Hi, I'd like us to make a small two-wheeled self-balancing robot for our control evenings and for the hobbyists who keep asking for one. They want to see a feedback loop work on a table, take the thing apart and tune it themselves. We'd build about ten a year. It has to be cheap, because people pay for it out of their own pockets. We have our usual small workshop with a laser cutter, a couple of printers, a small lathe and mill and a soldering bench, and we can order circuit boards, prints, sheet metal, mouldings and catalogue parts in ones and tens.

It must run on the Arduino Uno that everyone already has: 68.6 x 53.3 mm, four 3.2 mm holes, header rows 48.26 mm apart at 2.54 mm pitch. Ready to run, leads included, it should stand in a storage tray 200 mm wide, 100 mm deep and 250 mm high, and weigh no more than 300 g. I want it to catch itself from a 10 degree lean, drive at 0.5 m/s on a level indoor floor, keep 15 mm clear underneath, and run 1.5 hours on a charge at about 3 W average. Live readings should reach a laptop without a cable, and the radio should stay connected while new code goes in over USB.

Beginners will use it. A held wheel mustn't cook a motor, and mixing up plugs mustn't do damage. It will fall over a lot, and a fall shouldn't put it out of action. Anything that cracks or wears should be mendable or replaceable with ordinary workshop tools.

## Design

**How fast it falls, and what the wheels must do**

The robot is an inverted pendulum, so I start with the fall. If the centre of mass sits 75 mm above the axle, a point mass over a still axle falls away at a rate of √(9.81/0.075) = 11.4 per second. A real body has more inertia and falls more slowly. At 40 mm the rate would be 15.7 per second, which asks more of the motors and the loop. So I build tall and put the cells and boards high. The tray allows 250 mm and I use 214.

To stop a 10 degree lean from growing, the wheels must accelerate the robot at g·tan 10°. With my estimate of 254 g that is 0.254 × 9.81 × 0.176 = 0.44 N at the floor, or 0.44 × 0.035 / 2 = 0.0077 N·m per wheel on 70 mm wheels. A 50 mm wheel would need less torque, but the motor mounts reach 13 mm below the axle and would then clear the floor by only 12 mm. With 70 mm wheels they clear it by 22 mm.

I choose a small 6 V brushed gearmotor with a 24:1 spur gearbox: 500 rpm free, 0.012 N·m steady, 0.043 N·m at stall. A 100:1 box on the same motor would turn at 120 rpm, or 0.44 m/s, which is too slow even unloaded.

**A flat frame with a stack behind it**

At ten a year no tooling pays. A folded aluminium chassis would need insulating from the boards, and a printed one would be a long job for what is mostly a flat panel. I take 2.7 mm bamboo plywood and cut the chassis pieces from the same sheet by laser. Countersinking is the only second step.

The frame is 120 mm wide, with an 80 x 122 mm window and 20 mm rails. A board plate closes part of the window from behind and carries the Uno in front on 3 mm spacers. Behind the plate come two open-topped spacers and a cover, which make the battery box. Four M2 x 16 screws hold all five layers: 5 × 2.7 = 13.5 mm, which leaves 2.5 mm for the thread of a nylon hex post.

The two spacers give 5.4 mm of depth. A 4.3 mm cell on a 0.2 mm stretch-release strip and a 0.25 mm sheet has 0.65 mm left to swell. Stuck straight to the sheet it would have 0.85 mm, but a worn cell would have to be peeled off, and a pouch bent or torn that way can catch fire. With the cover off, the strip is pulled out upward by its tab and lets the cell go. The Uno's screw heads are sunk in the plate, so none presses on a pouch.

A fallen robot lies on its tyres and on whatever sticks out highest up. Bare, that would be the shield's plugs and leads in front and the switch knob behind. So two plywood bumpers stand on the rails, with tenons bedded in hot-melt, and reach 48 mm forward of the frame's middle, 145 mm above the axle. The floor then passes the leads, 123 mm up, at 35 + 13 × 123 / 145 = 46 mm, and they reach 42.4 mm. Behind, the 8 mm posts on the box screws reach 20 mm, 143 mm up. The floor passes the knob, 129 mm up, at 35 − 15 × 129 / 143 = 21.5 mm, and the knob reaches 18.7 mm.

**Motors in plywood rings**

Each motor passes through two rings that are cross-lapped into the frame's leg, 7 mm apart. Half the weight, 1.25 N, acts at the wheel, 20.5 mm outside the outer ring. The inner ring therefore takes 1.25 × 20.5 / 7 = 3.7 N and the outer one 4.9 N. A single 2.7 mm ring would have to take the same moment across its own thickness.

Laser-cut plywood varies, so the slots and motor openings are loose, with small round bumps that grip by 0.05 mm a side. A trial cut in each sheet sets that grip.

Three nylon sleeves, printed from powder, surround each motor: at the nose, between the rings and at the tail. They tie it to the leg, and the nose sleeve closes the open gearbox. Its base stops on the outer ring and so sets the track of 150 mm. They are bedded in hot-melt, which hot air releases.

The bought wheel pushes on to the 3 mm D shaft by hand, with about 50 N. A pin through a 1.8 mm hole in the hub pushes the shaft out again. For spokes that crack at the hub I design two printed splints, each a pair of half shells: a five-armed star and a patch over two spokes. This build carries the star on the left and the patch on the right.

**Sensors on the axle**

An accelerometer up on the shield, about 114 mm above the axle, would feel the body's own swing. At 10 degrees the body can gain up to 9.81 × 0.174 / 0.075 = 23 rad/s², which is 2.6 m/s² up there and reads like 15 degrees of lean the other way. On the axle that term vanishes. The wheels' own acceleration still shows, so a rate gyro covers the short term.

Both boards stand square to the axle on a stalk made of two plywood plates and a filler, with their chips at axle height. The gyro reads to 150 degrees/s. From rest over a still axle, a fall through 10 degrees reaches at most 11.4 × 10 = 114.

The stalk's plates also bridge the frame's lower bar, which is cut away over 38 mm. That leaves 14 mm on each side of the 10 mm stalk. Two motor leads and four sensor leads need about 7.4 mm side by side.

**Power, plugs and leads**

Two 850 mAh lithium polymer cells in series hold 7.4 × 0.85 = 6.3 Wh. My own shield plugs on to the Uno and carries an L298P bridge, the cell sockets and the sensor headers.

Each motor has a resettable fuse that holds 0.3 A and trips at 0.6 A, against 0.85 A at stall. A 2 A fuse guards the pack. A diode feeds the Uno, so a supply in its jack can't reach the cells.

The cell sockets are of two different series, so the two cell leads can't be exchanged. The radio's socket is of a third. In the first cell's series it would let that cell's plug over its middle two pins, ground and an Uno input, which can damage an Uno that is switched off. Its mouth is 2.2 mm high, and the cell plugs are 3.6 and 3.25 mm. The sensor plugs are keyed and have their supply on the same ways, so exchanging them does no harm. The Bluetooth module is taped behind the top bar and uses D1 and D2. That leaves D0 to the USB chip, and code loads with the radio plugged in.

**Putting it together**

The rings go up into the legs first, then the middle sleeves. Each motor, with its nose sleeve on, goes in from outside, and the tail sleeve follows. The Uno is screwed to its plate on the bench and the box is stacked behind the frame. The bumpers are then bedded in the rails. Then come the sensor stalk, shield, wheels and radio, and the cells are plugged in last. Each cell is charged through its own plug. Four hex posts open the box, and the switch's lead unplugs at its top.

**Check against the brief**

- Tray: met. It is 160.5 mm wide over the hub splints, 35 + 48 = 83 mm deep over the tyres and bumpers, and 214 mm high. Switched off, it leans on the tray's wall.
- Mass, 300 g: 254 g by estimate, to be weighed.
- Uno: met. The plate and shield follow its holes and headers.
- 10 degree lean: the torque is there, 0.0077 against 0.012 N·m, or 0.0091 at the full 300 g. The catch itself is to be tested. Gear backlash of up to 2.5 degrees lets the tread move 1.5 mm before the motor bites.
- 0.5 m/s: met by calculation. The bridge loses about 2.4 V, so a flat 6 V pack leaves 3.6 V. At the full steady torque that still gives about 160 rpm, or 0.59 m/s.
- 15 mm clearance: met, with just under 20 mm below the taped sensor foot.
- 1.5 hours: 6.3 Wh / 3 W = 2.1 hours on paper, to be tested. The Uno wants 7 V and gets 7.1 V from a 7.4 V pack, so its supply may run short before the cells are empty. The pack's voltage after 1.5 hours at 3 W has to be worked out from the cell's discharge curve. If it is under 7.3 V, the Uno needs a 5 V supply with a lower drop.
- Live readings by radio, and new code over USB with the radio plugged in: met. Users tune the gains and the upright offset in that code. The leads below the USB socket may have to be moved aside for its plug.
- Held wheel: missed on a flat pack. With charged cells the stall current trips the fuse within seconds, but on a flat pack it falls to about 0.5 A, below the trip point. Each motor needs a smaller fuse that trips well below that; its size has to be worked out against the 0.85 × 0.0091 / 0.043 = 0.18 A of the 10 degree lean at 300 g, plus the motor's no-load current, and tested with a held wheel on a flat pack.
- Mixed-up plugs: missed. Exchanging the two cell leads is impossible, exchanging the sensor leads is harmless, and neither cell plug enters the radio's socket. But the switch's plug is live while the cells are plugged in. With its 2.5 mm pitch it may go over two pins of a sensor header whose lead is out, and put the cells' 7.4 V on the Uno's 5 V line. It must be of a series whose contacts don't take those 0.64 mm pins; one that fits the box's 5.4 mm has still to be found. The radio's six-way plug also goes over a sensor header whose lead is out, and turned round it shorts the Uno's D1 output to ground, which can damage it. That end of the radio's lead needs a connector that can't go over a sensor header. Motor leads sit in screw terminals and can be reversed. Nothing burns, but the robot drives itself over.
- Falls: to be tested. By calculation the bumpers and posts meet the floor before the leads and the switch knob do. Whether the frame, the bumpers' tenons and the boards stand the knocks is still to be seen.
- Repair: met, with screws, plugs, push-on wheels, hot-melt and stretch-release strips under the cells. The glue must be kept out of the gears. The 0.65 mm that the strips leave has still to be checked against the swelling that the cell's maker allows for.
- Ten a year: met, with no tooling. Cost: not costed. Parts and bench hours have to be priced, and the brief names no price, so I have to ask for one.

There are further trade-offs. With no encoders the robot knows its tilt but not its position, so it will drift. The wheel has no bearing of its own and hangs on the gearbox's bronze bush. The wood outside the outer leg slot is under 4 mm wide, and its strength in a fall must be worked out before release. The hub patch sits to one side of its wheel and leaves it slightly out of balance.

**Stalls and two plugs**

The model that follows doesn't yet have the new motor fuses or the new connectors for the switch's and the radio's leads. All of them hold up its release to beginners.

design.py (build123d, millimetres) builds the pieces and their assembly, and ends with product, the parts list, where each made piece names the folder of its shop programs. Its other words: bodies: what moves as one, the first standing still; joins: how the copies of a body hold; joints: a tree, each at 0 in the pose drawn; holds_by: the pair that keeps a setting, or hand, or load; stops: copies that meet at the end of a range; couples: gears, screws, belts and cables; rolls: how it runs on the floor; cables: drawn only; order: each copy with the way it comes from, and how far; show: about six seconds of the product at work; along: threaded on before the wire is fixed; in_place: wound, tied or threaded where it sits; yearly: how many are made in a year; spec: the ratings, loads, sizes and flows of such a product; drives: what moves each axis; balances: it walks, flies, swims or balances; unit: two parts of one bought reducer or screw. Part 1 of 2:

FILE: design.py
"""A two-wheeled self-balancing robot on a laser-cut bamboo plywood frame."""
from math import cos, radians, sin, sqrt

from build123d import *


# Sheet and screws
PLY = 2.7  # bamboo plywood
SCREW_D, SCREW_PITCH = 2, 0.4  # M2; each nut takes a drop of thread locker
SCREW_HOLE = 2.4
HEAD_D, HEAD_H = 3.8, 1.2  # ISO 7046 countersunk head
SINK_D = 4.6  # its countersink, which leaves the head 0.1 under the face
BOX_SCREW_L, PLATE_SCREW_L, SWITCH_SCREW_L = 16, 10, 6
NUT_AF, NUT_H = 4, 1.6  # ISO 4032
WASHER_D, WASHER_BORE, WASHER_T = 4.5, 2.2, 0.3  # ISO 7092
SPACER_AF = 5

# Wheels, bought with their tyres
WHEEL_D, TYRE_W = 70, 6.5
AXLE_Z = WHEEL_D / 2
TRACK = 150
TREADS, TREAD_W, TYRE_EDGE = 120, 0.8, 1.2
TYRE_GRIP = 0.6  # a side; the bore is drawn as moulded, and stretches 2% on to the rim
RIM_D, RIM_BORE, RIM_W = 63, 58, 6
BEAD_W, BEAD_H = 2.5, 1  # the tyre's inner rib and its groove
SPOKES, SPOKE_W, SPOKE_GAP, SPOKE_DEEP = 5, 1.6, 2.6, 4
SPOKE_SLOT, SPOKE_BLEND = (9, 26.5), 1.5  # radii between which a spoke is split, and its blend into the rim
SPOKE_TURN = 84  # first spoke, up from the rear
WEB_D = 18  # disc that the spokes start from
BOSS_D, BOSS_IN, BOSS_OUT = 7, 6.8, 5  # hub, and its length to each side of the spokes' middle
BORE_PLAY, BORE_LEAD = 0.02, 5  # a side and length: the hub first slips on to the D shaft
BORE_GRIP = 0.01  # a side, over the shaft's last 3 mm: the wheel goes on and off by hand with about 50 N
PUSH_HOLE = 1.8  # beyond the shoulder that the shaft's end stops on
BOND = 0.2  # the prints are bedded in hot-melt, which hot air lets go again
STAR_ARM = [(20.5, 0), (19, 11), (14, 20), (11.5, 36)]  # radius and angle, from an arm's tip to the valley
STAR_LAYERS = [(0, 0), (1.8, 0.03), (3.2, 0.2), (4.3, 0.58), (5.2, 1)]  # height, and how far the star has drawn in to the boss
STAR_TOP_R = 4.8
PATCH_EDGE = [(27, 0), (25.5, 10), (21.5, 17), (14, 15.5), (7, 12), (2, 7), (0.8, 0)]  # along and across its middle line
PATCH_MIDDLE = 11
PATCH_LAYERS = [(0, 1), (2, 0.98), (3.4, 0.88), (4.6, 0.65), (5.3, 0.3)]  # height and size

# Frame
FRAME_W, FRAME_TOP, FRAME_R = 120, 214, 23
WINDOW_W, WINDOW_Z, WINDOW_TOP, WINDOW_R = 80, 72, 194, 6
BAR_Z = 52  # underside of the lower bar
BAR_GAP = 38  # wire way between the sensor plates
LEG_Z, LEG_X, KNEE_X, LEG_BLEND = 42.5, 40, 29, 6
RING_X = (47.5, 54.5)
LAP_Z = 52  # where the slots of leg and ring meet
LAP_PLAY, LAP_MOUTH = 0.4, 0.4  # a slot's play and its lead-in
BUMP_R, BUMP_GRIP = 1.5, 0.05  # grip bumps in the slots and motor seats, set by a trial cut in each sheet
LAP_BUMPS = (2, 7.5)  # from a slot's root: two on each wall hold the ring square

# Bumpers: after a fall the robot lies on its tyres and on these
BUMPER_X, BUMPER_REACH, BUMPER_R = 54, 48, 4  # the reach, from the frame's middle, keeps the floor 3 off the sensor leads
BUMPER_FOOT, BUMPER_TIP = (150, 188), (178, 188)  # heights on the rail and at the front
TENON, TENON_Z = 10, (157, 181)
POST_L = 8  # the box's hex posts keep the floor off the switch knob

# Motor rings and packing
RING_R, RING_TOP, RING_TOP_W, RING_CORNER = 13, 61.5, 11, 3
SEAT_PLAY, SEAT_BUMPS = 0.2, 6  # a side between the bumps that centre the motor, and their spacing on its flats
PACK_R = 11.5
NOSE_L, NOSE_R, NOSE_TIP_R = 11.5, 8.8, 7
TAIL_L, TAIL_R = 5.4, 9

# Gearmotor, 24:1, in its own frame: the gearbox's face is z = 0 and the shaft points to +z
MOTOR_X = 66.5
CAN_D, MOTOR_FLATS, CAN_L, CAN_WALL, CAP_L = 15.5, 12, 16.6, 0.5, 2  # a 030 can
GEARBOX_D, GEARBOX_L, GEAR_PLATE = 14, 9.1, 1
SHAFT_D, SHAFT_FLAT, SHAFT_L, NECK_D, NECK_H = 3, 2.5, 10, 4, 1
MODULE, STAGES = 0.15, [(16, 32), (16, 32), (16, 32), (12, 36)]
LAY_X = MODULE * sum(STAGES[0]) / 2
STAGE_Z = [(-7.95, -6.65), (-6.5, -5.2), (-5.05, -3.75), (-2.75, -1.15)]
MID_PLATE_Z, MID_PLATE = -3.6, 0.7
PIN_D, ROTOR_SHAFT_D, RUN = 0.9, 1.5, 0.06  # gear pins, rotor shaft and their running play
ROTOR_D, ROTOR_Z, ROTOR_L, COMMUTATOR_D = 9.6, -21, 8.5, 2.8
BUSH_D, BUSH_L, BUSH_Z = 3.5, 1.6, (-10, -28.2)
CAN_END = -GEARBOX_L - CAN_L
TAG_X, TAG_Z = 5, -30.5  # solder tags
TAG_Y = COMMUTATOR_D / 2 - 0.03  # the brushes press on the commutator
POLES, COIL_X = 3, 2.6

# Battery box
BOX_W, BOX_H, BOX_Z, BOX_R = 100, 70, 148, 5
BOX_SCREWS = [(x, z) for x in (-45, 45) for z in (-30, 30)]
BOX_WALL, SPACERS = 10, 2
BOX_BACK = PLY / 2 + (SPACERS + 2) * PLY
CELL_T, CELL_W, CELL_L, CELL_BOARD = 4.3, 34, 52, 4  # 433450 pouch, 850 mAh, with 0.65 of room to swell
CELL_X, CELL_Z = (-22.3, 12.3), 123.5
LINER, LINER_X = (69, 56, 0.25), -5  # sheet that covers the Uno's screws, sticky only towards the plate
CELL_STRIP, CELL_STRIP_Z = (12, 51, 0.2), 127.5  # stretch-release strip under each cell; its tab ends 3 above the cell
CELL_Y = 1.5 * PLY + LINER[2] + CELL_STRIP[2]
SWITCH_X, SWITCH_Z, SWITCH_HOLES = 35, 159, 19
SWITCH_FLANGE, SWITCH_BODY = (7.5, 23.5, 0.5), (8, 13, 5.5)
KNOB, SWITCH_TRAVEL = (3.6, 4.4, 6.5), 4
INLINE, INLINE_Z, INLINE_PITCH = (7, 12, 4), 171.5, 2.5  # socket of the switch's lead, bonded inside the cover and open at the top
INLINE_WALL, INLINE_DEEP, INLINE_GRIP = 0.7, 7, 4  # the plug's length inside the socket and out of it

# Sensor carrier
TEE_W, TEE_TOP, TEE_R = 60, 75, 4
TEE_SCREWS = [(x, z) for x in (-25, 25) for z in (57, 67)]
STALK_W, STALK_SCREW_Z, FILLER_TOP = 10, 54, 60
TEE_BOLTS = TEE_SCREWS + [(0, STALK_SCREW_Z)]
SLOT_W, SLOT_TOP, SLOT_R = 7, (65, 66.5), 2.5  # left, right; a plug lifts off its pins with 1.5 to spare
FOOT_W, FOOT_Z, LEDGE_Z = 19, 20, (28, 25.5)
PAD = (8, 10, 1)  # foam tape under each sensor board
SENSOR_W, SENSOR_TOP, SENSOR_ROW = 18, (43.5, 44.5), 3.4  # gyro, accelerometer; the pin row lies under the top edge
GYRO_CHIP, ACCEL_CHIP = (7, 3.3), (5, 2)  # side and height
TAPE_T, BAND_Z, BAND_W, STRIP_W, STRIP_TOP = 0.2, 28.2, 12, 11.5, (56.5, 51)  # the strip ends higher in front

# Boards, in the Arduino Uno's frame: x from its middle line, y from its USB edge
PCB, PITCH, PIN, PIN_HOLE = 1.6, 2.54, 0.64, 1  # square pins are drawn round
UNO_X, UNO_Z, UNO_W, UNO_SPACER = 1, 110.5, 53.3, 3
UNO_FAR_EDGE = [(UNO_W / 2, 66), (24.1, 66), (21.6, 68.6), (-11.2, 68.6), (-13.7, 66), (-25.1, 66), (-UNO_W / 2, 64.5)]
UNO_HOLES, UNO_HOLE_D = [(24.1, 14), (-24.1, 15.2), (19.1, 66), (-8.9, 66)], 3.2
PLATE_SINKS = [(-UNO_X - x, UNO_Z + y - BOX_Z) for x, y in UNO_HOLES]  # the same holes, seen from the cells
ROW_X, ROW_END = 9.5 * PITCH, 25 * PITCH
# Arduino shield headers: middle and ways of D0-D7, D8-AREF, A0-A5 and power
HEADERS = [(-ROW_X, ROW_END - 3.5 * PITCH, 8), (-ROW_X, ROW_END - 12.1 * PITCH, 8), (ROW_X, ROW_END - 2.5 * PITCH, 6), (ROW_X, ROW_END - 9.5 * PITCH, 6)]
HEADER_H, STACK_GAP, STACK_PIN = 8.5, 2.5, 10.5
HEADER_WAY, HEADER_FLOOR = 1.1, 2
SHIELD_EDGE, SHIELD_CORNER = 9, 2
SHIELD_HOLE = UNO_HOLES[1]
TERMINAL, TERMINAL_PITCH, TERMINAL_HOLE = (7, 6.8, 8.5), 3.5, 1.2
TERMINALS = [(-TERMINAL_PITCH, 12.7), (TERMINAL_PITCH, 12.7)]  # left and right motor
JST, JST_PITCH, JST_HOLE, JST_BACK = (5.9, 7.6, 4.8), 2, 0.75, 1.35  # JST S2B-PH-K
JST_WALL, JST_GRIP = 0.6, 0.02
# The second cell's socket is of another series: its plug is too wide for the JST, and the JST plug too high for it
LATCH, LATCH_HOLE, LATCH_BACK = (6, 7.3, 3.65), 0.8, 1.3  # Molex Micro-Latch 53254-0270, at the JST's pitch
LATCH_WALL, LATCH_DEEP, LATCH_RIB, LATCH_PIN_Z, LATCH_LIP = 0.4, 4.5, 0.4, 2.15, 1.8  # shroud, key ribs, pins and the plug's length outside the socket
CELL_SOCKETS = [(-7, 61.5), (1, 61.5)]  # JST and Micro-Latch; each cell's plus is the right pin
CORES, PLUG_L, MALE_PIN, ELBOW = 4, 14, 6, 0.8  # sensor and radio leads; ELBOW: from an angled pin's bend to its bar
WAYS, KEY = 5, 3  # both sensor leads: 5 V, ground, signal, key, signal; the key is a plugged way over a missing pin
SENSOR_HEADERS = [(3.5 * PITCH, 56.3), (5.5 * PITCH, 19 * PITCH)]  # gyro, accelerometer
grid = lambda columns, rows: [((c + 0.5) * PITCH, r * PITCH) for c in columns for r in rows]
RADIO_SOCKET = (-6 * PITCH, 24 * PITCH)  # on the shield's back, open towards the top edge
# The radio's socket is of a third series, whose mouth is too low for either cell's plug
BLADE, BLADE_PITCH, BLADE_HOLE, BLADE_BACK = (6.75, 5.5, 3.4), 1.25, 0.5, 1  # Molex PicoBlade 53048-0410
BLADE_WALL, BLADE_DEEP, BLADE_LIP = 0.6, 3.8, 1.6  # shroud, and the plug's length inside the socket and out of it
LINK_PADS = grid([4], [23]) + grid([5], [22]) + grid([6], [21])  # gyro rate, Y and X, for the yellow links
INPUT_PADS = grid([8], [22, 21, 20])  # A2, A1 and A0
SWITCH_PADS = grid([-1, -5], [22])  # from the cells, and switched
FEED_PADS = grid([2, 3], [26])  # switched plus and minus, where the feeders start, beside the cell sockets
INLET_PADS = [(16, 19.6), (16 + PITCH, 19.6)]  # and where they end
BENCH_PADS = [(15, 12), (15 + TERMINAL_PITCH, 12)]  # for a terminal that feeds the Uno alone on the bench, left empty
SPARE_PADS = [((k - 1.5) * PITCH, 18) for k in range(4)]  # motor outputs again
PROTO_PADS = (grid([-8, -7, -6], [*range(15, 24), 25]) + grid([-5], [20, 21, 23, 25]) + grid(range(2, 8), [25])
              + grid([4, 5, 6], [26]) + grid([5, 6, 7], [24]) + grid([7, 8], [18, 19]))
RADIO, RADIO_X, RADIO_Z = (44, 16), 15, 203
RADIO_WAYS, RADIO_KEY = 6, 0  # BlueSMiRF row, upward: CTS, VCC, GND, TX, RX, RTS; the unused CTS pin is clipped off and its way plugged
RADIO_CARRIER, RADIO_CAN = (26, 13.4, 0.8), (18, 12.4, 2)  # the aerial lies on the carrier's free end
RADIO_LAMPS = [(14.5, -6.5), (14.5, 6.5)]
RADIO_TAPE, RADIO_TAPE_Z = (-52, 52, 14), 201

UNO_Y = PLY / 2 - UNO_SPACER  # back faces of the two boards
SHIELD_Y = UNO_Y - PCB - HEADER_H - STACK_GAP
HEADER_PINS = [(x, y + (k - (ways - 1) / 2) * PITCH) for x, y, ways in HEADERS for k in range(ways)]
ON = (Align.CENTER, Align.CENTER, Align.MIN)
UNDER = (Align.CENTER, Align.CENTER, Align.MAX)


def row(ways, x=0, y=0):
    """Contacts of a header that runs along y."""
    return [(x, y + (k - (ways - 1) / 2) * PITCH) for k in range(ways)]


def keyed(places, key=KEY):
    """A header's contacts without its key way."""
    return places[:key] + places[key + 1:]


def jst_pins(ways, x=0, y=0):
    return [(x + (k - (ways - 1) / 2) * JST_PITCH, y) for k in range(ways)]


def radio_pins(x=0, y=0):
    return [(x + (k - (CORES - 1) / 2) * BLADE_PITCH, y) for k in range(CORES)]


def across(ways, y=0):
    """Contacts of a header that runs along x."""
    return [(x, y) for _, x in row(ways)]


def pair(x, y, pitch):
    return [(x - pitch / 2, y), (x + pitch / 2, y)]


def corners(sketch, places):
    """The sketch's corners at these places."""
    return [v for v in sketch.vertices() if any(abs(v.X - x) + abs(v.Y - y) < 0.01 for x, y in places)]


def both_sides(places):
    return [(side * x, y) for side in (-1, 1) for x, y in places]


def motor_outline(d, flats, play=0):
    """A circle with a flat above and below."""
    with BuildSketch() as outline:
        Circle(d / 2 + play)
        Rectangle(2 * d, flats + 2 * play, mode=Mode.INTERSECT)
    return outline.sketch


def lap_slot(length):
    """Half of a cross lap, from its root at y = 0 to its mouth, with grip bumps on each wall."""
    half = (PLY + LAP_PLAY) / 2
    wall = [(half, 0), (half, length - LAP_MOUTH), (half + LAP_MOUTH, length)]
    with BuildSketch() as slot:
        Polygon(wall + [(-x, y) for x, y in wall[::-1]], align=None)
        with Locations(both_sides([(PLY / 2 - BUMP_GRIP + BUMP_R, y) for y in LAP_BUMPS])):
            Circle(BUMP_R, mode=Mode.SUBTRACT)
    return slot.sketch


def motor_seat():
    """A ring's opening: two bumps on each flat and one on each round side grip the can."""
    stand_off = 2 * (BUMP_R - BUMP_GRIP)
    with BuildSketch() as seat:
        add(motor_outline(CAN_D, MOTOR_FLATS, SEAT_PLAY))
        with GridLocations(SEAT_BUMPS, MOTOR_FLATS + stand_off, 2, 2):
            Circle(BUMP_R, mode=Mode.SUBTRACT)
        with GridLocations(CAN_D + stand_off, 0, 2, 1):
            Circle(BUMP_R, mode=Mode.SUBTRACT)
    return seat.sketch


# ---------------------------------------------------------------- plywood

def make_frame():
    with BuildPart() as frame:
        with BuildSketch() as face:
            Polygon((-FRAME_W / 2, LEG_Z), (-LEG_X, LEG_Z), (-KNEE_X, BAR_Z), (KNEE_X, BAR_Z), (LEG_X, LEG_Z), (FRAME_W / 2, LEG_Z),
                    (FRAME_W / 2, FRAME_TOP), (-FRAME_W / 2, FRAME_TOP), align=None)
            fillet(corners(face, both_sides([(FRAME_W / 2, FRAME_TOP)])), FRAME_R)
            fillet(corners(face, both_sides([(LEG_X, LEG_Z), (KNEE_X, BAR_Z)])), LEG_BLEND)
            with Locations((0, (WINDOW_Z + WINDOW_TOP) / 2)):
                RectangleRounded(WINDOW_W, WINDOW_TOP - WINDOW_Z, WINDOW_R, mode=Mode.SUBTRACT)
            with Locations((0, WINDOW_Z)):
                Rectangle(BAR_GAP, WINDOW_Z, mode=Mode.SUBTRACT)
            fillet(corners(face, both_sides([(BAR_GAP / 2, BAR_Z), (BAR_GAP / 2, WINDOW_Z), (FRAME_W / 2, LEG_Z)])), 1)
            slot = lap_slot(LAP_Z - LEG_Z)
            with Locations([Location((x, LAP_Z), 180) for x, _ in both_sides([(x, 0) for x in RING_X])]):
                add(slot, mode=Mode.SUBTRACT)
            with Locations(both_sides([(BUMPER_X, z) for z in TENON_Z])):
                Rectangle(PLY + LAP_PLAY, TENON + LAP_PLAY, mode=Mode.SUBTRACT)
        extrude(amount=PLY)
        with Locations([(x, z, PLY) for x, z in TEE_SCREWS]):
            Hole(SCREW_HOLE / 2)
        with Locations([(x, BOX_Z + z, PLY) for x, z in BOX_SCREWS]):
            CounterSinkHole(SCREW_HOLE / 2, SINK_D / 2, counter_sink_angle=90)
    return frame.part


def make_bumper():
    """Stands on the frame's front, at x = 0, with two tenons through the rail."""
    tip = BUMPER_REACH - PLY / 2
    with BuildPart() as bumper:
        with BuildSketch() as face:
            Polygon((0, BUMPER_FOOT[0]), (tip, BUMPER_TIP[0]), (tip, BUMPER_TIP[1]), (0, BUMPER_FOOT[1]), align=None)
            fillet(corners(face, [(tip, z) for z in BUMPER_TIP]), BUMPER_R)
            with Locations([(0, z) for z in TENON_Z]):
                Rectangle(2 * PLY, TENON)
        extrude(amount=PLY)
    return bumper.part


def make_motor_ring():
    seat = motor_seat()
    top, shoulder = RING_TOP - AXLE_Z, (RING_R * cos(radians(25)), RING_R * sin(radians(25)))
    with BuildPart() as ring:
        with BuildSketch() as face:
            with BuildLine():
                belly = ThreePointArc((0, -RING_R), (RING_R, 0), shoulder)
                flank = TangentArc(shoulder, (RING_TOP_W / 2, top), tangent=belly % 1)
                Line(flank @ 1, (0, top))
                mirror(about=Plane.YZ)
            make_face()
            fillet(corners(face, both_sides([(RING_TOP_W / 2, top)])), RING_CORNER)
            add(seat, mode=Mode.SUBTRACT)
            slot = lap_slot(RING_TOP - LAP_Z)
            with Locations((0, LAP_Z - AXLE_Z)):
                add(slot, mode=Mode.SUBTRACT)
        extrude(amount=PLY)
    return ring.part


def box_outline():
    with BuildSketch() as outline:
        RectangleRounded(BOX_W, BOX_H, BOX_R)
        with Locations(BOX_SCREWS):
            Circle(SCREW_HOLE / 2, mode=Mode.SUBTRACT)
    return outline.sketch


def make_board_plate():
    """Its top face looks at the cells, so the Uno's screws are sunk in it."""
    with BuildPart() as plate:
        extrude(box_outline(), PLY)
        with Locations([(x, z, PLY) for x, z in PLATE_SINKS]):
            CounterSinkHole(SCREW_HOLE / 2, SINK_D / 2, counter_sink_angle=90)
    return plate.part


def make_battery_spacer():
    with BuildPart() as spacer:
        with BuildSketch() as face:
            add(box_outline())
            with Locations((0, BOX_WALL)):
                RectangleRounded(BOX_W - 2 * BOX_WALL, BOX_H, 1.5, mode=Mode.SUBTRACT)  # the bay, open at the top
            fillet(corners(face, both_sides([(BOX_W / 2 - BOX_WALL, BOX_H / 2)])), 2)
        extrude(amount=PLY)
    return spacer.part


def make_battery_cover():
    with BuildPart() as cover:
        with BuildSketch():
            add(box_outline())
            with Locations((-SWITCH_X, SWITCH_Z - BOX_Z)):
                Rectangle(SWITCH_BODY[0] + 1, SWITCH_BODY[1] + 0.6, mode=Mode.SUBTRACT)
                with GridLocations(0, SWITCH_HOLES, 1, 2):
                    Circle(SCREW_HOLE / 2, mode=Mode.SUBTRACT)
        extrude(amount=PLY)
    return cover.part


def stalk_outline(top):
    """The stalk and its foot, with a ledge for each board that sets its chip on the axle."""
    with BuildSketch() as outline:
        Polygon((-FOOT_W / 2, FOOT_Z), (FOOT_W / 2, FOOT_Z), (FOOT_W / 2, LEDGE_Z[1]), (STALK_W / 2, LEDGE_Z[1]), (STALK_W / 2, top),
                (-STALK_W / 2, top), (-STALK_W / 2, LEDGE_Z[0]), (-FOOT_W / 2, LEDGE_Z[0]), align=None)
        fillet(corners(outline, both_sides([(FOOT_W / 2, FOOT_Z)])), 1.5)
    return outline.sketch


def make_sensor_plate():
    slots = [(side * (STALK_W + SLOT_W) / 2, top) for side, top in zip((-1, 1), SLOT_TOP)]
    with BuildPart() as plate:
        with BuildSketch() as face:
            with Locations((0, BAR_Z)):
                RectangleRounded(TEE_W, TEE_TOP - BAR_Z, TEE_R, align=(Align.CENTER, Align.MIN))
            with Locations(slots):
                RectangleRounded(SLOT_W, TEE_TOP - BAR_Z, SLOT_R, align=(Align.CENTER, Align.MAX), mode=Mode.SUBTRACT)  # room for the plugs
            add(stalk_outline(FILLER_TOP))
            fillet(corners(face, both_sides([(STALK_W / 2 + SLOT_W, BAR_Z)])), SLOT_R)
        extrude(amount=PLY)
        with Locations([(x, z, PLY) for x, z in TEE_BOLTS]):
            CounterSinkHole(SCREW_HOLE / 2, SINK_D / 2, counter_sink_angle=90)
    return plate.part


def make_stalk_filler():
    with BuildPart() as filler:
        with BuildSketch() as face:
            add(stalk_outline(FILLER_TOP))
            fillet(corners(face, both_sides([(STALK_W / 2, FILLER_TOP)])), 3)
            with Locations((0, STALK_SCREW_Z)):
                Circle(SCREW_HOLE / 2, mode=Mode.SUBTRACT)
        extrude(amount=PLY)
    return filler.part


# ---------------------------------------------------------------- packing round the motors; z = 0 lies on a ring

def leg_notch():
    """Where the frame's leg passes through the packing."""
    with BuildSketch() as notch:
        with Locations((0, LEG_Z - AXLE_Z - BOND)):
            Rectangle(PLY + 2 * BOND, PACK_R, align=(Align.CENTER, Align.MIN))
    return notch.sketch


def make_nose_packing():
    """Its floor is bonded to the gearbox's face, and its base is the shoulder that stops the motor on the outer ring."""
    ring_face = RING_X[1] + PLY / 2
    deep = MOTOR_X - ring_face
    with BuildPart() as nose:
        with BuildSketch(Plane.XZ):
            with BuildLine():
                flank = RadiusArc((PACK_R, 0), (NOSE_R, NOSE_L - 1.6), -40)
                TangentArc(flank @ 1, (NOSE_TIP_R, NOSE_L), tangent=flank % 1)
                Polyline((NOSE_TIP_R, NOSE_L), (NECK_D / 2 + 0.3, NOSE_L), (NECK_D / 2 + 0.3, 0), (PACK_R, 0))
            make_face()
        revolve(axis=Axis.Z)
        extrude(motor_outline(GEARBOX_D, MOTOR_FLATS, BOND), deep, mode=Mode.SUBTRACT)
        extrude(motor_outline(CAN_D, MOTOR_FLATS, BOND), deep - GEARBOX_L + 0.4, mode=Mode.SUBTRACT)
        extrude(leg_notch(), FRAME_W / 2 - ring_face + 0.3, mode=Mode.SUBTRACT)
    return nose.part


def make_middle_packing():
    thick = RING_X[1] - RING_X[0] - PLY - 2 * BOND
    with BuildPart() as middle:
        with BuildSketch(Plane.XZ):
            with BuildLine():
                SagittaArc((PACK_R, 0), (PACK_R, thick), 0.4)
                Polyline((PACK_R, thick), (0, thick), (0, 0), (PACK_R, 0))
            make_face()
        revolve(axis=Axis.Z)
        extrude(motor_outline(CAN_D, MOTOR_FLATS, BOND), thick, mode=Mode.SUBTRACT)
        extrude(leg_notch(), thick, mode=Mode.SUBTRACT)
    return middle.part


def make_tail_packing():
    with BuildPart() as tail:
        with BuildSketch(Plane.XZ):
            with BuildLine():
                RadiusArc((PACK_R - 0.5, 0), (TAIL_R, TAIL_L), -18)
                Polyline((TAIL_R, TAIL_L), (0, TAIL_L), (0, 0), (PACK_R - 0.5, 0))
            make_face()
        revolve(axis=Axis.Z)
        extrude(motor_outline(CAN_D, MOTOR_FLATS, BOND), TAIL_L, mode=Mode.SUBTRACT)
        extrude(leg_notch(), TAIL_L, mode=Mode.SUBTRACT)
    return tail.part


# ---------------------------------------------------------------- wheels; z points outward, the first spoke along +x

def spoke_outline(play=0):
    """The hub's disc with the twin spokes, which join again before the rim."""
    with BuildSketch() as spokes:
        with PolarLocations(0, SPOKES):
            Rectangle(RIM_BORE / 2 + 0.5, SPOKE_GAP + 2 * (SPOKE_W + play), align=(Align.MIN, Align.CENTER))
        Circle(WEB_D / 2 + play)
        with PolarLocations(sum(SPOKE_SLOT) / 2, SPOKES):
            SlotOverall(SPOKE_SLOT[1] - SPOKE_SLOT[0] - 2 * play, SPOKE_GAP - 2 * play, mode=Mode.SUBTRACT)
    return spokes.sketch


def d_bore(play):
    """For a 3 mm D shaft, 2.5 over the flat."""
    with BuildSketch() as bore:
        Circle(SHAFT_D / 2 + play)
        with Locations((SHAFT_FLAT - SHAFT_D / 2 + play, 0)):
            Rectangle(SHAFT_D, SHAFT_D, align=(Align.MIN, Align.CENTER), mode=Mode.SUBTRACT)
    return bore.sketch


def make_wheel():
    with BuildPart() as wheel:
        with BuildSketch(Plane.XZ) as rim:
            with Locations((RIM_BORE / 2, 0)):
                Rectangle((RIM_D - RIM_BORE) / 2, RIM_W, align=(Align.MIN, Align.CENTER))
            chamfer(rim.vertices(), 0.4)
            with Locations((RIM_D / 2, 0)):
                Rectangle(2 * BEAD_H, BEAD_W, mode=Mode.SUBTRACT)
        revolve(axis=Axis.Z)
        with BuildSketch() as web:
            Circle(RIM_BORE / 2 + 1)
            Circle(RIM_BORE / 2, mode=Mode.SUBTRACT)
            add(spoke_outline())
            fillet(web.vertices().filter_by(lambda v: abs(Vector(v).length - RIM_BORE / 2) < 0.01), SPOKE_BLEND)
        extrude(amount=SPOKE_DEEP / 2, both=True)
        with Locations((0, 0, -BOSS_IN)):
            Cylinder(BOSS_D / 2, BOSS_IN + BOSS_OUT, align=ON)
        chamfer(wheel.edges().group_by(Axis.Z)[0] + wheel.edges().group_by(Axis.Z)[-1], 0.5)
        extrude(Pos(0, 0, -BOSS_IN) * d_bore(-BORE_GRIP), BOSS_IN + MOTOR_X + SHAFT_L - TRACK / 2, mode=Mode.SUBTRACT)
        extrude(Pos(0, 0, -BOSS_IN) * d_bore(BORE_PLAY), BORE_LEAD, mode=Mode.SUBTRACT)
        Cylinder(PUSH_HOLE / 2, BOSS_OUT, align=ON, mode=Mode.SUBTRACT)
        with Locations((0, 0, -BOSS_IN)):
            Cone(SHAFT_D / 2 + 0.4, SHAFT_D / 2 - 0.7, 1.1, align=ON, mode=Mode.SUBTRACT)  # lead-in
    return wheel.part


def make_tyre():
    with BuildPart() as tyre:
        with BuildSketch(Plane.XZ) as section:
            with Locations((RIM_D / 2 - TYRE_GRIP, 0)):
                Rectangle((WHEEL_D - RIM_D) / 2 + TYRE_GRIP, TYRE_W, align=(Align.MIN, Align.CENTER))
                Rectangle(2 * BEAD_H, BEAD_W)
            fillet(section.vertices().group_by(Axis.X)[-1], TYRE_EDGE)
        revolve(axis=Axis.Z)
        with BuildSketch():
            with PolarLocations(WHEEL_D / 2, TREADS, start_angle=180 / TREADS):
                Circle(TREAD_W / 2)
        extrude(amount=TYRE_W, both=True, mode=Mode.SUBTRACT)
    return tyre.part


def make_hub_star():
    """Half of the left wheel's hub repair: five arms that run out along the spokes."""
    arm = STAR_ARM + [(r, 360 / SPOKES - a) for r, a in STAR_ARM[-2:0:-1]]
    with BuildPart() as star:
        for height, drawn_in in STAR_LAYERS:
            with BuildSketch(Plane.XY.offset(height)):
                with BuildLine():
                    Spline([Vector(r + (STAR_TOP_R - r) * drawn_in, 0).rotate(Axis.Z, a + k * 360 / SPOKES) for k in range(SPOKES) for r, a in arm], periodic=True)
                make_face()
        loft()
        extrude(spoke_outline(BOND), SPOKE_DEEP / 2 + BOND, both=True, mode=Mode.SUBTRACT)
        Cylinder(BOSS_D / 2 + BOND, 2 * BOSS_IN, mode=Mode.SUBTRACT)
    return star.part


def make_hub_patch():
    """Half of the right wheel's hub repair: a lump over the two spokes that lie either side of -x."""
    edge = PATCH_EDGE + [(x, -y) for x, y in PATCH_EDGE[-2:0:-1]]
    with BuildPart() as patch:
        for height, size in PATCH_LAYERS:
            with BuildSketch(Plane.XY.offset(height)):
                with BuildLine():
                    Spline([(-PATCH_MIDDLE - (x - PATCH_MIDDLE) * size, -y * size) for x, y in edge], periodic=True)
                make_face()
        loft()
        extrude(spoke_outline(BOND), SPOKE_DEEP / 2 + BOND, both=True, mode=Mode.SUBTRACT)
        Cylinder(BOSS_D / 2 + BOND, 2 * BOSS_IN, mode=Mode.SUBTRACT)
    return patch.part


# ---------------------------------------------------------------- gearmotor, bought; gears stand at their pitch circles without teeth

def gear_r(teeth):
    return MODULE * teeth / 2 - RUN / 2


def make_gearbox_frame():
    plate = motor_outline(GEARBOX_D, MOTOR_FLATS)
    with BuildPart() as frame:
        for z, thick in ((-GEAR_PLATE, GEAR_PLATE), (MID_PLATE_Z, MID_PLATE), (-GEARBOX_L, GEAR_PLATE)):
            extrude(Pos(0, 0, z) * plate, thick)
        with Locations((-3.9, 4.2, 0), (3.9, -4.2, 0)):
            Cylinder(0.9, GEARBOX_L, align=UNDER)  # posts
        with Locations((LAY_X, 0, MID_PLATE_Z)):
            Cylinder(gear_r(STAGES[3][0]) + 0.3, MID_PLATE, align=ON, mode=Mode.SUBTRACT)
        with Locations((LAY_X, 0, 0)):
            Cylinder(PIN_D / 2, GEARBOX_L, align=UNDER)  # lay pin
        Cylinder((PIN_D + RUN) / 2, GEARBOX_L, align=UNDER, mode=Mode.SUBTRACT)
        Cylinder(NECK_D / 2, GEAR_PLATE, align=UNDER, mode=Mode.SUBTRACT)
        with Locations((0, 0, -GEARBOX_L)):
            Cylinder(BUSH_D / 2, GEAR_PLATE, align=ON, mode=Mode.SUBTRACT)
    return frame.part


def make_output_bush():
    with BuildPart() as bush:
        with Locations((0, 0, -GEAR_PLATE)):
            Cylinder(NECK_D / 2, GEAR_PLATE + NECK_H, align=ON)
        Hole((SHAFT_D + RUN) / 2)
    return bush.part


def make_output_shaft():
    low, high = STAGE_Z[3]
    with BuildPart() as shaft:
        with Locations((0, 0, high)):
            Cylinder(SHAFT_D / 2, SHAFT_L - high, align=ON)
            chamfer(shaft.edges().sort_by(Axis.Z)[-1], 0.3)
            Cylinder(gear_r(STAGES[3][1]), high - low, align=UNDER)
            Cylinder(PIN_D / 2, high - STAGE_Z[1][0], align=UNDER)  # runs in the middle plate and carries the second gear
        with Locations((SHAFT_FLAT - SHAFT_D / 2, 0, NECK_H + 0.2)):
            Box(SHAFT_D, SHAFT_D, SHAFT_L, align=(Align.MIN, Align.CENTER, Align.MIN), mode=Mode.SUBTRACT)
    return shaft.part


def cluster_gear(stage):
    """The wheel of one stage with the pinion of the next."""
    (low, middle), high = STAGE_Z[stage], STAGE_Z[stage + 1][1]
    with BuildPart() as gear:
        with Locations((0, 0, low)):
            Cylinder(gear_r(STAGES[stage][1]), middle - low, align=ON)
            Cylinder(gear_r(STAGES[stage + 1][0]), high - low, align=ON)
            Cylinder((PIN_D + RUN) / 2, high - low, align=ON, mode=Mode.SUBTRACT)
    return gear.part


def make_first_gear():
    return cluster_gear(0)


def make_second_gear():
    return cluster_gear(1)


def make_third_gear():
    return cluster_gear(2)


def make_motor_can():
    with BuildPart() as can:
        extrude(Pos(0, 0, CAN_END) * motor_outline(CAN_D, MOTOR_FLATS), CAN_L)
        extrude(Pos(0, 0, CAN_END) * motor_outline(CAN_D, MOTOR_FLATS, -CAN_WALL), CAN_L - CAN_WALL, mode=Mode.SUBTRACT)
        Cylinder(BUSH_D / 2, -CAN_END, align=UNDER, mode=Mode.SUBTRACT)
    return can.part


def make_motor_magnet():
    with BuildPart() as magnet:
        with BuildSketch(Plane.XY.offset(ROTOR_Z - 1)):
            Circle(CAN_D / 2 - CAN_WALL)
            Circle(ROTOR_D / 2 + 0.25, mode=Mode.SUBTRACT)
            Rectangle(CAN_D, MOTOR_FLATS - 4, align=(Align.MIN, Align.CENTER), mode=Mode.INTERSECT)
        extrude(amount=ROTOR_L + 2)
    return magnet.part


def make_motor_brush():
    """A leaf that lies on the commutator and ends in a solder tag."""
    with BuildPart() as brush:
        with BuildSketch(Plane.XZ.offset(-TAG_Y)):
            Polygon((TAG_X - 0.8, TAG_Z), (TAG_X + 0.8, TAG_Z), (TAG_X + 0.8, CAN_END + 2.3), (-1, CAN_END + 2.3), (-1, CAN_END + 1.3), (TAG_X - 0.8, CAN_END + 1.3), align=None)
            with Locations((TAG_X, TAG_Z + 1)):
                Circle(0.4, mode=Mode.SUBTRACT)
        extrude(amount=-0.25)
    return brush.part


def make_motor_end_cap():
    brush = make_motor_brush()
    with BuildPart() as cap:
        extrude(Pos(0, 0, CAN_END) * motor_outline(CAN_D, MOTOR_FLATS), -CAP_L)
        chamfer(cap.edges().group_by(Axis.Z)[0], 0.4)
        extrude(Pos(0, 0, CAN_END) * motor_outline(CAN_D, MOTOR_FLATS, -CAN_WALL), 0.6)
        with Locations((0, 0, BUSH_Z[1])):
            Cylinder(BUSH_D / 2 + 0.8, 1, align=ON)
            Cylinder(BUSH_D / 2, CAP_L + 2, align=ON, mode=Mode.SUBTRACT)
        with PolarLocations(0, 2):
            add(brush, mode=Mode.SUBTRACT)
    return cap.part


def make_motor_bush():
    with BuildPart() as bush:
        Cylinder(BUSH_D / 2, BUSH_L, align=ON)
        Hole((ROTOR_SHAFT_D + RUN) / 2)
    return bush.part


def make_motor_rotor():
    low, high = STAGE_Z[0]
    with BuildPart() as rotor:
        with BuildSketch(Plane.XY.offset(ROTOR_Z)):  # three-slot lamination stack
            Circle(ROTOR_D / 2)
            Circle(ROTOR_D / 2 - 0.6, mode=Mode.SUBTRACT)
            with PolarLocations(ROTOR_D / 2, POLES, start_angle=180 / POLES):
                Rectangle(2, 1.4, mode=Mode.SUBTRACT)
            with PolarLocations(0, POLES):
                Rectangle(ROTOR_D / 2 - 0.3, 1.2, align=(Align.MIN, Align.CENTER))
            Circle(1.4)
        extrude(amount=ROTOR_L)
        with Locations((0, 0, high)):
            Cylinder(ROTOR_SHAFT_D / 2, high - BUSH_Z[1], align=UNDER)
            Cylinder(gear_r(STAGES[0][0]), high - low, align=UNDER)  # pinion
        with Locations((0, 0, BUSH_Z[1] + BUSH_L + 0.1)):
            Cylinder(COMMUTATOR_D / 2, 3.6, align=ON)
        with Locations((0, 0, BUSH_Z[0] - 0.1)):
            Cylinder(1.2, 0.8, align=UNDER)  # thrust collar
    return rotor.part


def make_motor_coil():
    with BuildPart() as coil:
        with Locations((COIL_X, 0, ROTOR_Z + ROTOR_L / 2)):
            Box(2, 3.8, ROTOR_L + 2.4)
            fillet(coil.edges().filter_by(Axis.X), 1.2)
            Box(2, 1.2, ROTOR_L, mode=Mode.SUBTRACT)
    return coil.part


# ---------------------------------------------------------------- boards

def shield_holes():
    """Places and diameter of the shield's holes."""
    pins = HEADER_PINS + [p for x, y in SENSOR_HEADERS for p in keyed(row(WAYS, x, y))]
    return [(pins + LINK_PADS + INPUT_PADS + SWITCH_PADS + FEED_PADS + INLET_PADS + SPARE_PADS + PROTO_PADS, PIN_HOLE),
            ([p for x, y in TERMINALS for p in pair(x, y, TERMINAL_PITCH)] + BENCH_PADS, TERMINAL_HOLE),
            (jst_pins(2, *CELL_SOCKETS[0]), JST_HOLE), (jst_pins(2, *CELL_SOCKETS[1]), LATCH_HOLE), (radio_pins(*RADIO_SOCKET), BLADE_HOLE),
            ([SHIELD_HOLE], UNO_HOLE_D)]


SHIELD_OUTLINE = [(-UNO_W / 2, SHIELD_EDGE + SHIELD_CORNER), (SHIELD_CORNER - UNO_W / 2, SHIELD_EDGE), (UNO_W / 2 - SHIELD_CORNER, SHIELD_EDGE),
                  (UNO_W / 2, SHIELD_EDGE + SHIELD_CORNER)] + UNO_FAR_EDGE


def make_motor_shield():
    """Outline and headers of an Arduino Uno shield."""
    with BuildPart() as board:
        with BuildSketch():
            Polygon(SHIELD_OUTLINE, align=None)
            for places, d in shield_holes():
                with Locations(places):
                    Circle(d / 2, mode=Mode.SUBTRACT)
        extrude(amount=PCB)
    return board.part


def sensor_size(side):
    """Lower edge, upper edge and pin row of a sensor board (0 gyro, 1 accelerometer), from its chip."""
    return LEDGE_Z[side] - AXLE_Z, SENSOR_TOP[side] - AXLE_Z, SENSOR_TOP[side] - SENSOR_ROW - AXLE_Z


def sensor_board(side):
    low, high, pins = sensor_size(side)
    with BuildPart() as board:
        with BuildSketch():
            with Locations((0, low)):
                Rectangle(SENSOR_W, high - low, align=(Align.CENTER, Align.MIN))
            with Locations(keyed(across(WAYS, pins))):
                Circle(PIN_HOLE / 2, mode=Mode.SUBTRACT)
        extrude(amount=PCB)
    return board.part


def make_gyro_board():
    return sensor_board(0)


def make_accelerometer_board():
    return sensor_board(1)


# ---------------------------------------------------------------- Arduino Uno, bought; its small parts are left off

def make_uno_board():
    with BuildPart() as board:
        with BuildSketch():
            Polygon([(-UNO_W / 2, 0), (UNO_W / 2, 0)] + UNO_FAR_EDGE, align=None)
            with Locations(UNO_HOLES):
                Circle(UNO_HOLE_D / 2, mode=Mode.SUBTRACT)
        extrude(amount=PCB)
    return board.part


def make_uno_sockets():
    """The black parts: headers, power jack, ATmega328P in its socket, regulator and programming header."""
    with BuildPart() as parts:
        for x, y, ways in HEADERS:
            with Locations((x, y, PCB)):
                Box(PITCH, ways * PITCH, HEADER_H, align=ON)
            with Locations([(*p, PCB + HEADER_H) for p in row(ways, x, y)]):
                Hole(PIN / 2 - 0.01, 7)
        with Locations((19, 5, PCB)):
            Box(9, 13.5, 6.4, align=ON)
            with Locations((0, -5, 0)):
                Box(9, 3.5, 10.8, align=ON)
            with Locations((0, 0, 6.4)):
                Cylinder(4, 13.5, rotation=(90, 0, 0))
            with Locations((0, -2.5, 6.4)):
                Cylinder(3.15, 9, rotation=(90, 0, 0), mode=Mode.SUBTRACT)
                Cylinder(1, 9, rotation=(90, 0, 0))
        with Locations((10.2, 46.4, PCB)):
            Box(10, 35.6, 3.8, align=ON)
            Box(7, 34.6, 7.6, align=ON)
        with Locations((9, 7.5, PCB)):
            Box(6.5, 3.5, 1.6, align=ON)
        with Locations((-1.3, 64.9, PCB)):
            Box(3 * PITCH, 2 * PITCH, PITCH, align=ON)
            with GridLocations(PITCH, PITCH, 3, 2):
                Box(PIN, PIN, HEADER_H, align=ON)
    return parts.part


def make_uno_cans():
    """The bright parts: USB B socket, two capacitors, crystal and reset button."""
    with BuildPart() as parts:
        with Locations((-11.4, 1.7, PCB)):
            Box(12, 16.2, 10.8, align=ON)
            with Locations((0, -4, 5.6)):
                Box(8.5, 8.4, 7.8, mode=Mode.SUBTRACT)
                Box(5.6, 8.2, 3.2)
                with Locations((0, 4, 0)):
                    Box(5.6, 1, 3.2)
        with Locations((18.5, 19, PCB), (18.5, 26.2, PCB)):
            Cylinder(3.15, 5.4, align=ON)
        with BuildSketch(Plane.XY.offset(PCB)):
            with Locations((0.5, 18.5)):
                SlotOverall(11, 4.5, rotation=90)
        extrude(amount=3.5)
        with Locations((-1, 55, PCB)):
            Box(6, 6, 3, align=ON)
            Cylinder(1.6, 4.3, align=ON)
    return parts.part


# ---------------------------------------------------------------- connectors, bought; z = 0 is the board's top

def stacking_header(ways):
    with BuildPart() as strip:
        Box(PITCH, ways * PITCH, HEADER_H, align=ON)
        with Locations([(*p, HEADER_H) for p in row(ways)]):
            Box(HEADER_WAY, HEADER_WAY, HEADER_H - HEADER_FLOOR, align=UNDER, mode=Mode.SUBTRACT)
            Hole(PIN / 2)
    return strip.part


def make_long_header():
    return stacking_header(8)


def make_short_header():
    return stacking_header(6)


def make_header_pin():
    """A forked contact on a long tail."""
    with BuildPart() as pin:
        with Locations((0, 0, HEADER_FLOOR)):
            Cylinder(PIN / 2, STACK_PIN + HEADER_FLOOR, align=UNDER)
            Box(HEADER_WAY, PIN + 0.1, 5, align=ON)
        with Locations((0, 0, HEADER_FLOOR + 1)):
            Box(PIN - 0.1, PITCH, 5, align=ON, mode=Mode.SUBTRACT)
    return pin.part


def make_terminal():
    wide, deep, high = TERMINAL
    with BuildPart() as block:
        Box(wide, deep, high, align=ON)
        chamfer(block.edges().filter_by(Axis.X).group_by(Axis.Z)[-1], 1)
        with Locations(pair(0, 0, TERMINAL_PITCH)):
            Cylinder(1.35, high, align=ON, mode=Mode.SUBTRACT)
            with Locations((0, -deep / 2, 2.7)):
                Box(2.4, deep, 2.6, mode=Mode.SUBTRACT)  # wire entry
    return block.part


def make_terminal_clamp():
    with BuildPart() as clamp:
        Cylinder(1.35, TERMINAL[2] - 0.8, align=ON)
        Cylinder(0.45, 3.5, align=UNDER)
        with Locations((0, 0, TERMINAL[2] - 0.8)):
            Box(0.5, 3, 1.2, mode=Mode.SUBTRACT)  # the screw's slot
        with Locations((0, 0, 2.7)):
            Box(1.7, 3, 1.7, mode=Mode.SUBTRACT)
    return clamp.part


def jst_socket(ways):
    wide, long, high = JST[0] + (ways - 2) * JST_PITCH, *JST[1:]
    with BuildPart() as socket:
        with Locations((0, long / 2 - JST_BACK, 0)):
            Box(wide, long, high, align=ON)
        with Locations((0, long - JST_BACK, JST_WALL)):
            Box(wide - 2 * JST_WALL, 5, high - 2 * JST_WALL, align=(Align.CENTER, Align.MAX, Align.MIN), mode=Mode.SUBTRACT)
            Box(1.2, 3, high, align=(Align.CENTER, Align.MAX, Align.MIN), mode=Mode.SUBTRACT)  # keyway
        with Locations(jst_pins(ways)):
            Cylinder(0.3, 3.4, align=UNDER)
    return socket.part


def jst_plug(ways):
    wide, long, high = JST[0] + (ways - 2) * JST_PITCH, *JST[1:]
    with BuildPart() as plug:
        with Locations((0, long - JST_BACK, JST_WALL)):
            Box(wide - 2 * (JST_WALL - JST_GRIP), 5, high - 2 * JST_WALL, align=(Align.CENTER, Align.MAX, Align.MIN))
            Box(1, 2.8, high - JST_WALL, align=(Align.CENTER, Align.MAX, Align.MIN))  # key
            Box(wide - 0.1, 1.6, high - 0.9, align=(Align.CENTER, Align.MIN, Align.MIN))
        with Locations([(x, y, high / 2) for x, y in jst_pins(ways, 0, long - JST_BACK + 1.6)]):
            Box(1.5, 4, 1.8, mode=Mode.SUBTRACT)
    return plug.part


def make_battery_socket():
    return jst_socket(2)


def make_battery_plug():
    return jst_plug(2)


def latch_section(grip=0):
    """The Micro-Latch plug, seen along its lead: a groove in each side, above the middle, keys it."""
    wide = LATCH[0] - 2 * (LATCH_WALL - grip)
    with BuildSketch(Plane.XZ) as section:
        Rectangle(wide, LATCH[2] - LATCH_WALL, align=(Align.CENTER, Align.MIN))
        with Locations(pair(0, LATCH_PIN_Z, wide)):
            Rectangle(2 * LATCH_RIB, LATCH_RIB, mode=Mode.SUBTRACT)
    return section.sketch


def make_second_battery_socket():
    mouth = LATCH[1] - LATCH_BACK
    with BuildPart() as socket:
        with Locations((0, mouth, 0)):
            Box(*LATCH, align=(Align.CENTER, Align.MAX, Align.MIN))
        extrude(Pos(0, mouth, 0) * latch_section(), LATCH_DEEP, mode=Mode.SUBTRACT)
        with Locations(jst_pins(2)):
            Cylinder(0.3, 3.4, align=UNDER)
    return socket.part


def make_second_battery_plug():
    end = LATCH[1] - LATCH_BACK + LATCH_LIP
    with BuildPart() as plug:
        extrude(Pos(0, end, 0) * latch_section(JST_GRIP), LATCH_LIP + LATCH_DEEP)
        with Locations((0, end, LATCH[2])):
            Box(LATCH[0], LATCH_LIP, LATCH[2] - LATCH_WALL, align=(Align.CENTER, Align.MAX, Align.MAX))  # pull lip
        with Locations([(x, y, LATCH_PIN_Z) for x, y in jst_pins(2, 0, end)]):
            Box(1.5, 4, 1.6, mode=Mode.SUBTRACT)  # wire entries
    return plug.part


def make_radio_socket():
    wide, long, high = BLADE
    with BuildPart() as socket:
        with Locations((0, long - BLADE_BACK, 0)):
            Box(*BLADE, align=(Align.CENTER, Align.MAX, Align.MIN))
        with Locations((0, long - BLADE_BACK, BLADE_WALL)):
            Box(wide - 2 * BLADE_WALL, BLADE_DEEP, high - 2 * BLADE_WALL, align=(Align.CENTER, Align.MAX, Align.MIN), mode=Mode.SUBTRACT)
            Box(1, 2, high, align=(Align.CENTER, Align.MAX, Align.MIN), mode=Mode.SUBTRACT)  # keyway
        with Locations(radio_pins()):
            Cylinder(0.2, 3, align=UNDER)
    return socket.part


def make_radio_lead_plug():
    wide, long, high = BLADE
    with BuildPart() as plug:
        with Locations((0, long - BLADE_BACK, BLADE_WALL)):
            Box(wide - 2 * (BLADE_WALL - JST_GRIP), BLADE_DEEP, high - 2 * BLADE_WALL, align=(Align.CENTER, Align.MAX, Align.MIN))
            Box(0.8, 1.8, high - BLADE_WALL, align=(Align.CENTER, Align.MAX, Align.MIN))  # key
            Box(wide - 0.1, BLADE_LIP, high - 2 * BLADE_WALL, align=(Align.CENTER, Align.MIN, Align.MIN))
        with Locations([(x, y, high / 2) for x, y in radio_pins(0, long - BLADE_BACK + BLADE_LIP)]):
            Box(1, 4, 1.2, mode=Mode.SUBTRACT)  # wire entries
    return plug.part


def inline_section(grip=0):
    """The in-line plug, seen along its lead: two cut corners key it."""
    with BuildSketch(Plane.XZ) as section:
        with Locations((0, INLINE[2] / 2)):
            Rectangle(INLINE[0] - 2 * (INLINE_WALL - grip), INLINE[2] - 2 * INLINE_WALL)
        chamfer(section.vertices().group_by(Axis.Y)[-1], 0.5)
    return section.sketch


def make_switch_socket():
    wide, long, high = INLINE
    with BuildPart() as socket:
        Box(*INLINE, align=(Align.CENTER, Align.MIN, Align.MIN))
        extrude(Pos(0, long, 0) * inline_section(), INLINE_DEEP, mode=Mode.SUBTRACT)
        with Locations([(x, y, high / 2) for x, y in pair(0, 0, INLINE_PITCH)]):
            Box(1.6, 4, 1.6, mode=Mode.SUBTRACT)  # wire entries
    return socket.part


def make_switch_plug():
    wide, long, high = INLINE
    with BuildPart() as plug:
        extrude(Pos(0, long + INLINE_GRIP, 0) * inline_section(JST_GRIP), INLINE_GRIP + INLINE_DEEP)
        with Locations((0, long + INLINE_GRIP, high / 2)):
            Box(wide, 1, high - 2 * INLINE_WALL, align=(Align.CENTER, Align.MAX, Align.CENTER))  # pull lip
            with Locations(pair(0, 0, INLINE_PITCH)):
                Box(1.6, 4, 1.6, mode=Mode.SUBTRACT)
    return plug.part


def make_pin_header():
    with BuildPart() as header:
        Box(WAYS * PITCH, PITCH, PITCH, align=ON)
        with Locations([(x, y, -3) for x, y in keyed(across(WAYS))]):
            Cylinder(PIN / 2, 3 + PITCH + MALE_PIN, align=ON)
    return header.part


def make_angled_header():
    with BuildPart() as header:
        with Locations((0, ELBOW + PITCH / 2, 0)):
            Box(WAYS * PITCH, PITCH, PITCH, align=ON)
        with Locations([(x, y, PITCH / 2) for x, y in keyed(across(WAYS))]):
            Cylinder(PIN / 2, PITCH / 2 + PCB + 0.6, align=UNDER)
            Box(PIN + 0.1, PIN + 0.1, PIN + 0.1)
            Cylinder(PIN / 2, ELBOW + PITCH + MALE_PIN, rotation=(-90, 0, 0), align=ON)
    return header.part


def crimp_housing(ways, key):
    with BuildPart() as plug:
        Box(ways * PITCH, PITCH, PLUG_L, align=ON)
        with Locations(keyed(across(ways), key)):
            Cylinder(PIN / 2 - 0.01, MALE_PIN + 0.5, align=ON, mode=Mode.SUBTRACT)
        with Locations(across(ways)):
            with Locations((0, 0, PLUG_L)):
                Box(1.7, 1.7, 4, align=UNDER, mode=Mode.SUBTRACT)
            with Locations((0, -PITCH / 2, 5)):
                Box(1.5, 0.6, 2.5, mode=Mode.SUBTRACT)  # latch window
    return plug.part


def make_sensor_plug():
    return crimp_housing(WAYS, KEY)


def make_radio_plug():
    return crimp_housing(RADIO_WAYS, RADIO_KEY)


# ---------------------------------------------------------------- radio, cells, switch and tape, bought

def make_radio_board():
    with BuildPart() as board:
        Box(*RADIO, PCB, align=ON)
        with Locations([(x, y, PCB) for x, y in RADIO_LAMPS]):
            Box(1.6, 0.8, 0.7, align=ON)  # status lamps
        with Locations((10, 0, PCB)):
            Box(1.6, 2.9, 1.1, align=ON)  # regulator
    return board.part


def make_radio_module():
    """The Bluetooth module's carrier and can, and the row of pins that the plug takes."""
    with BuildPart() as module:
        with Locations((1 + RADIO_CARRIER[0] - RADIO[0] / 2, 0, PCB)):
            Box(*RADIO_CARRIER, align=(Align.MAX, Align.CENTER, Align.MIN))
            Box(*RADIO_CAN, align=(Align.MAX, Align.CENTER, Align.MIN))
        with Locations([(RADIO[0] / 2 - 3, y, PCB + PIN / 2) for _, y in keyed(row(RADIO_WAYS), RADIO_KEY)]):
            Box(6, PIN, PIN, align=(Align.CENTER, Align.CENTER, Align.CENTER))
            Cylinder(PIN / 2, 3 + MALE_PIN, rotation=(0, 90, 0), align=ON)
    return module.part


def make_radio_tape():
    left, right, wide = RADIO_TAPE
    aerial, plug = RADIO_X + RADIO[0] / 2 - 1, RADIO_X - RADIO[0] / 2 - PLUG_L
    can = aerial - RADIO_CARRIER[0]
    can_top, plug_top = PCB + RADIO_CAN[2], PCB + PIN / 2 + PITCH / 2
    under = [(left, 0), (left + 5, 0), (left + 8, plug_top), (plug + PLUG_L, plug_top), (can, can_top), (can + RADIO_CAN[0], can_top),
             (aerial, PCB + RADIO_CARRIER[2]), (right - 6, 0), (right, 0)]
    with BuildPart() as tape:
        with BuildSketch():
            Polygon(under + [(x, y + TAPE_T) for x, y in under[::-1]], align=None)
        extrude(amount=wide / 2, both=True)
    return tape.part


def make_cell():
    with BuildPart() as cell:
        Box(CELL_W, CELL_L - CELL_BOARD, CELL_T, align=(Align.CENTER, Align.MIN, Align.MIN))
        fillet(cell.edges().filter_by(Axis.Y), 1.4)
    return cell.part

def make_cell_protection():
    with BuildPart() as board:
        with Locations((0, CELL_L - CELL_BOARD / 2, CELL_T / 2)):
            Box(CELL_W - 1.5, CELL_BOARD, CELL_T - 1)
        fillet(board.edges().filter_by(Axis.X), 0.6)
    return board.part


def make_cell_liner():
    with BuildPart() as liner:
        Box(*LINER, align=(Align.CENTER, Align.MIN, Align.MIN))
    return liner.part


def make_cell_strip():
    with BuildPart() as strip:
        Box(*CELL_STRIP, align=(Align.CENTER, Align.MIN, Align.MIN))
    return strip.part


def make_switch_body():
    with BuildPart() as switch:
        Box(*SWITCH_FLANGE, align=ON)
        Box(*SWITCH_BODY, align=UNDER)
        with GridLocations(0, SWITCH_HOLES, 1, 2):
            Hole(SCREW_D / 2 + 0.1)
        Box(KNOB[0] + 0.2, KNOB[1] + SWITCH_TRAVEL, 2, mode=Mode.SUBTRACT)
        with Locations((0, 0, -0.6)):
            Box(KNOB[0] + 2.2, KNOB[1] + SWITCH_TRAVEL + 2.4, 2.2, align=UNDER, mode=Mode.SUBTRACT)
        with Locations((0, 0, -SWITCH_BODY[2])):
            with GridLocations(0, SWITCH_TRAVEL, 1, 3):
                Box(2, 0.5, 2, align=UNDER)  # solder lugs
    return switch.part


def make_switch_knob():
    with BuildPart() as knob:
        Box(*KNOB, align=ON)
        with Locations((0, 0, KNOB[2])):
            with GridLocations(0, 1.1, 1, 3):
                Box(KNOB[0], 0.4, 0.6, mode=Mode.SUBTRACT)  # grip
        Box(KNOB[0], KNOB[1], 1, align=UNDER)
        with Locations((0, 0, -0.7)):
            Box(KNOB[0] + 2, KNOB[1] + 2, 2, align=UNDER)
    return knob.part


def make_sensor_pad():
    with BuildPart() as pad:
        Box(*PAD, align=ON)
    return pad.part


def make_stalk_tape():
    """Runs down the stalk's front, under the foot and up its back."""
    stack = 3 * PLY
    with BuildPart() as tape:
        with BuildSketch(Plane.XZ) as face:
            Polygon((-FOOT_W / 2, FOOT_Z - TAPE_T), (STRIP_W / 2, FOOT_Z - TAPE_T), (STRIP_W / 2, STRIP_TOP[0]), (-STRIP_W / 2, STRIP_TOP[0]),
                    (-STRIP_W / 2, LEDGE_Z[0]), (-FOOT_W / 2, LEDGE_Z[0]), align=None)
        extrude(amount=stack / 2 + TAPE_T, both=True)
        with Locations((0, 0, FOOT_Z)):
            Box(2 * FOOT_W, stack, TEE_TOP, align=ON, mode=Mode.SUBTRACT)
        with Locations((0, stack / 2, STRIP_TOP[1])):
            Box(FOOT_W, stack, TEE_TOP, align=ON, mode=Mode.SUBTRACT)
    return tape.part


def make_sensor_band():
    """Wound round both boards, over their chips and capacitors."""
    back, edge = STALK_W / 2 + PAD[2], SENSOR_W / 2
    over = lambda chip: [(back + PCB, -edge), (back + PCB + 1.2, 0.4 - edge), (back + PCB + chip[1] + 0.1, -chip[0] / 2 - 0.2),
                         (back + PCB + chip[1] + 0.1, chip[0] / 2 + 0.2), (back + PCB + 1.2, edge - 0.4), (back + PCB, edge)]
    with BuildPart() as band:
        with BuildSketch():
            inside = Polygon(over(ACCEL_CHIP) + [(-x, -y) for x, y in over(GYRO_CHIP)], align=None)
            offset(amount=TAPE_T)
            add(inside, mode=Mode.SUBTRACT)
        extrude(amount=BAND_W)
    return band.part


# ---------------------------------------------------------------- fasteners, bought

def cross_recess():
    with BuildSketch() as cross:
        Rectangle(1.9, 0.5)
        Rectangle(0.5, 1.9)
    return cross.sketch


def countersunk_screw(length):
    cone = (HEAD_D - SCREW_D) / 2
    with BuildPart() as screw:
        Cylinder(HEAD_D / 2, HEAD_H - cone, align=UNDER)
        with Locations((0, 0, -HEAD_H)):
            Cone(SCREW_D / 2, HEAD_D / 2, cone, align=ON)
        Cylinder(SCREW_D / 2, length, align=UNDER)
        chamfer(screw.edges().sort_by(Axis.Z)[0], 0.2)
        extrude(cross_recess(), -0.8, mode=Mode.SUBTRACT)
    return screw.part


def make_box_screw():
    return countersunk_screw(BOX_SCREW_L)


def make_plate_screw():
    return countersunk_screw(PLATE_SCREW_L)


def make_switch_screw():
    with BuildPart() as screw:
        Cylinder(2, 1.6, align=ON)
        fillet(screw.edges().sort_by(Axis.Z)[-1], 0.85)
        Cylinder(SCREW_D / 2, SWITCH_SCREW_L, align=UNDER)
        extrude(Pos(0, 0, 1.6) * cross_recess(), -1, mode=Mode.SUBTRACT)
    return screw.part


def make_nut():
    with BuildPart() as nut:
        with BuildSketch():
            RegularPolygon(NUT_AF / sqrt(3), 6)
            Circle(SCREW_D / 2, mode=Mode.SUBTRACT)
        extrude(amount=NUT_H)
    return nut.part


def make_board_spacer():
    """Locks its screw to the board plate, so that the Uno comes off from the front"""
    with BuildPart() as spacer:
        with BuildSketch():
            RegularPolygon(SPACER_AF / sqrt(3), 6)
            Circle(SCREW_D / 2, mode=Mode.SUBTRACT)
        extrude(amount=UNO_SPACER)
    return spacer.part
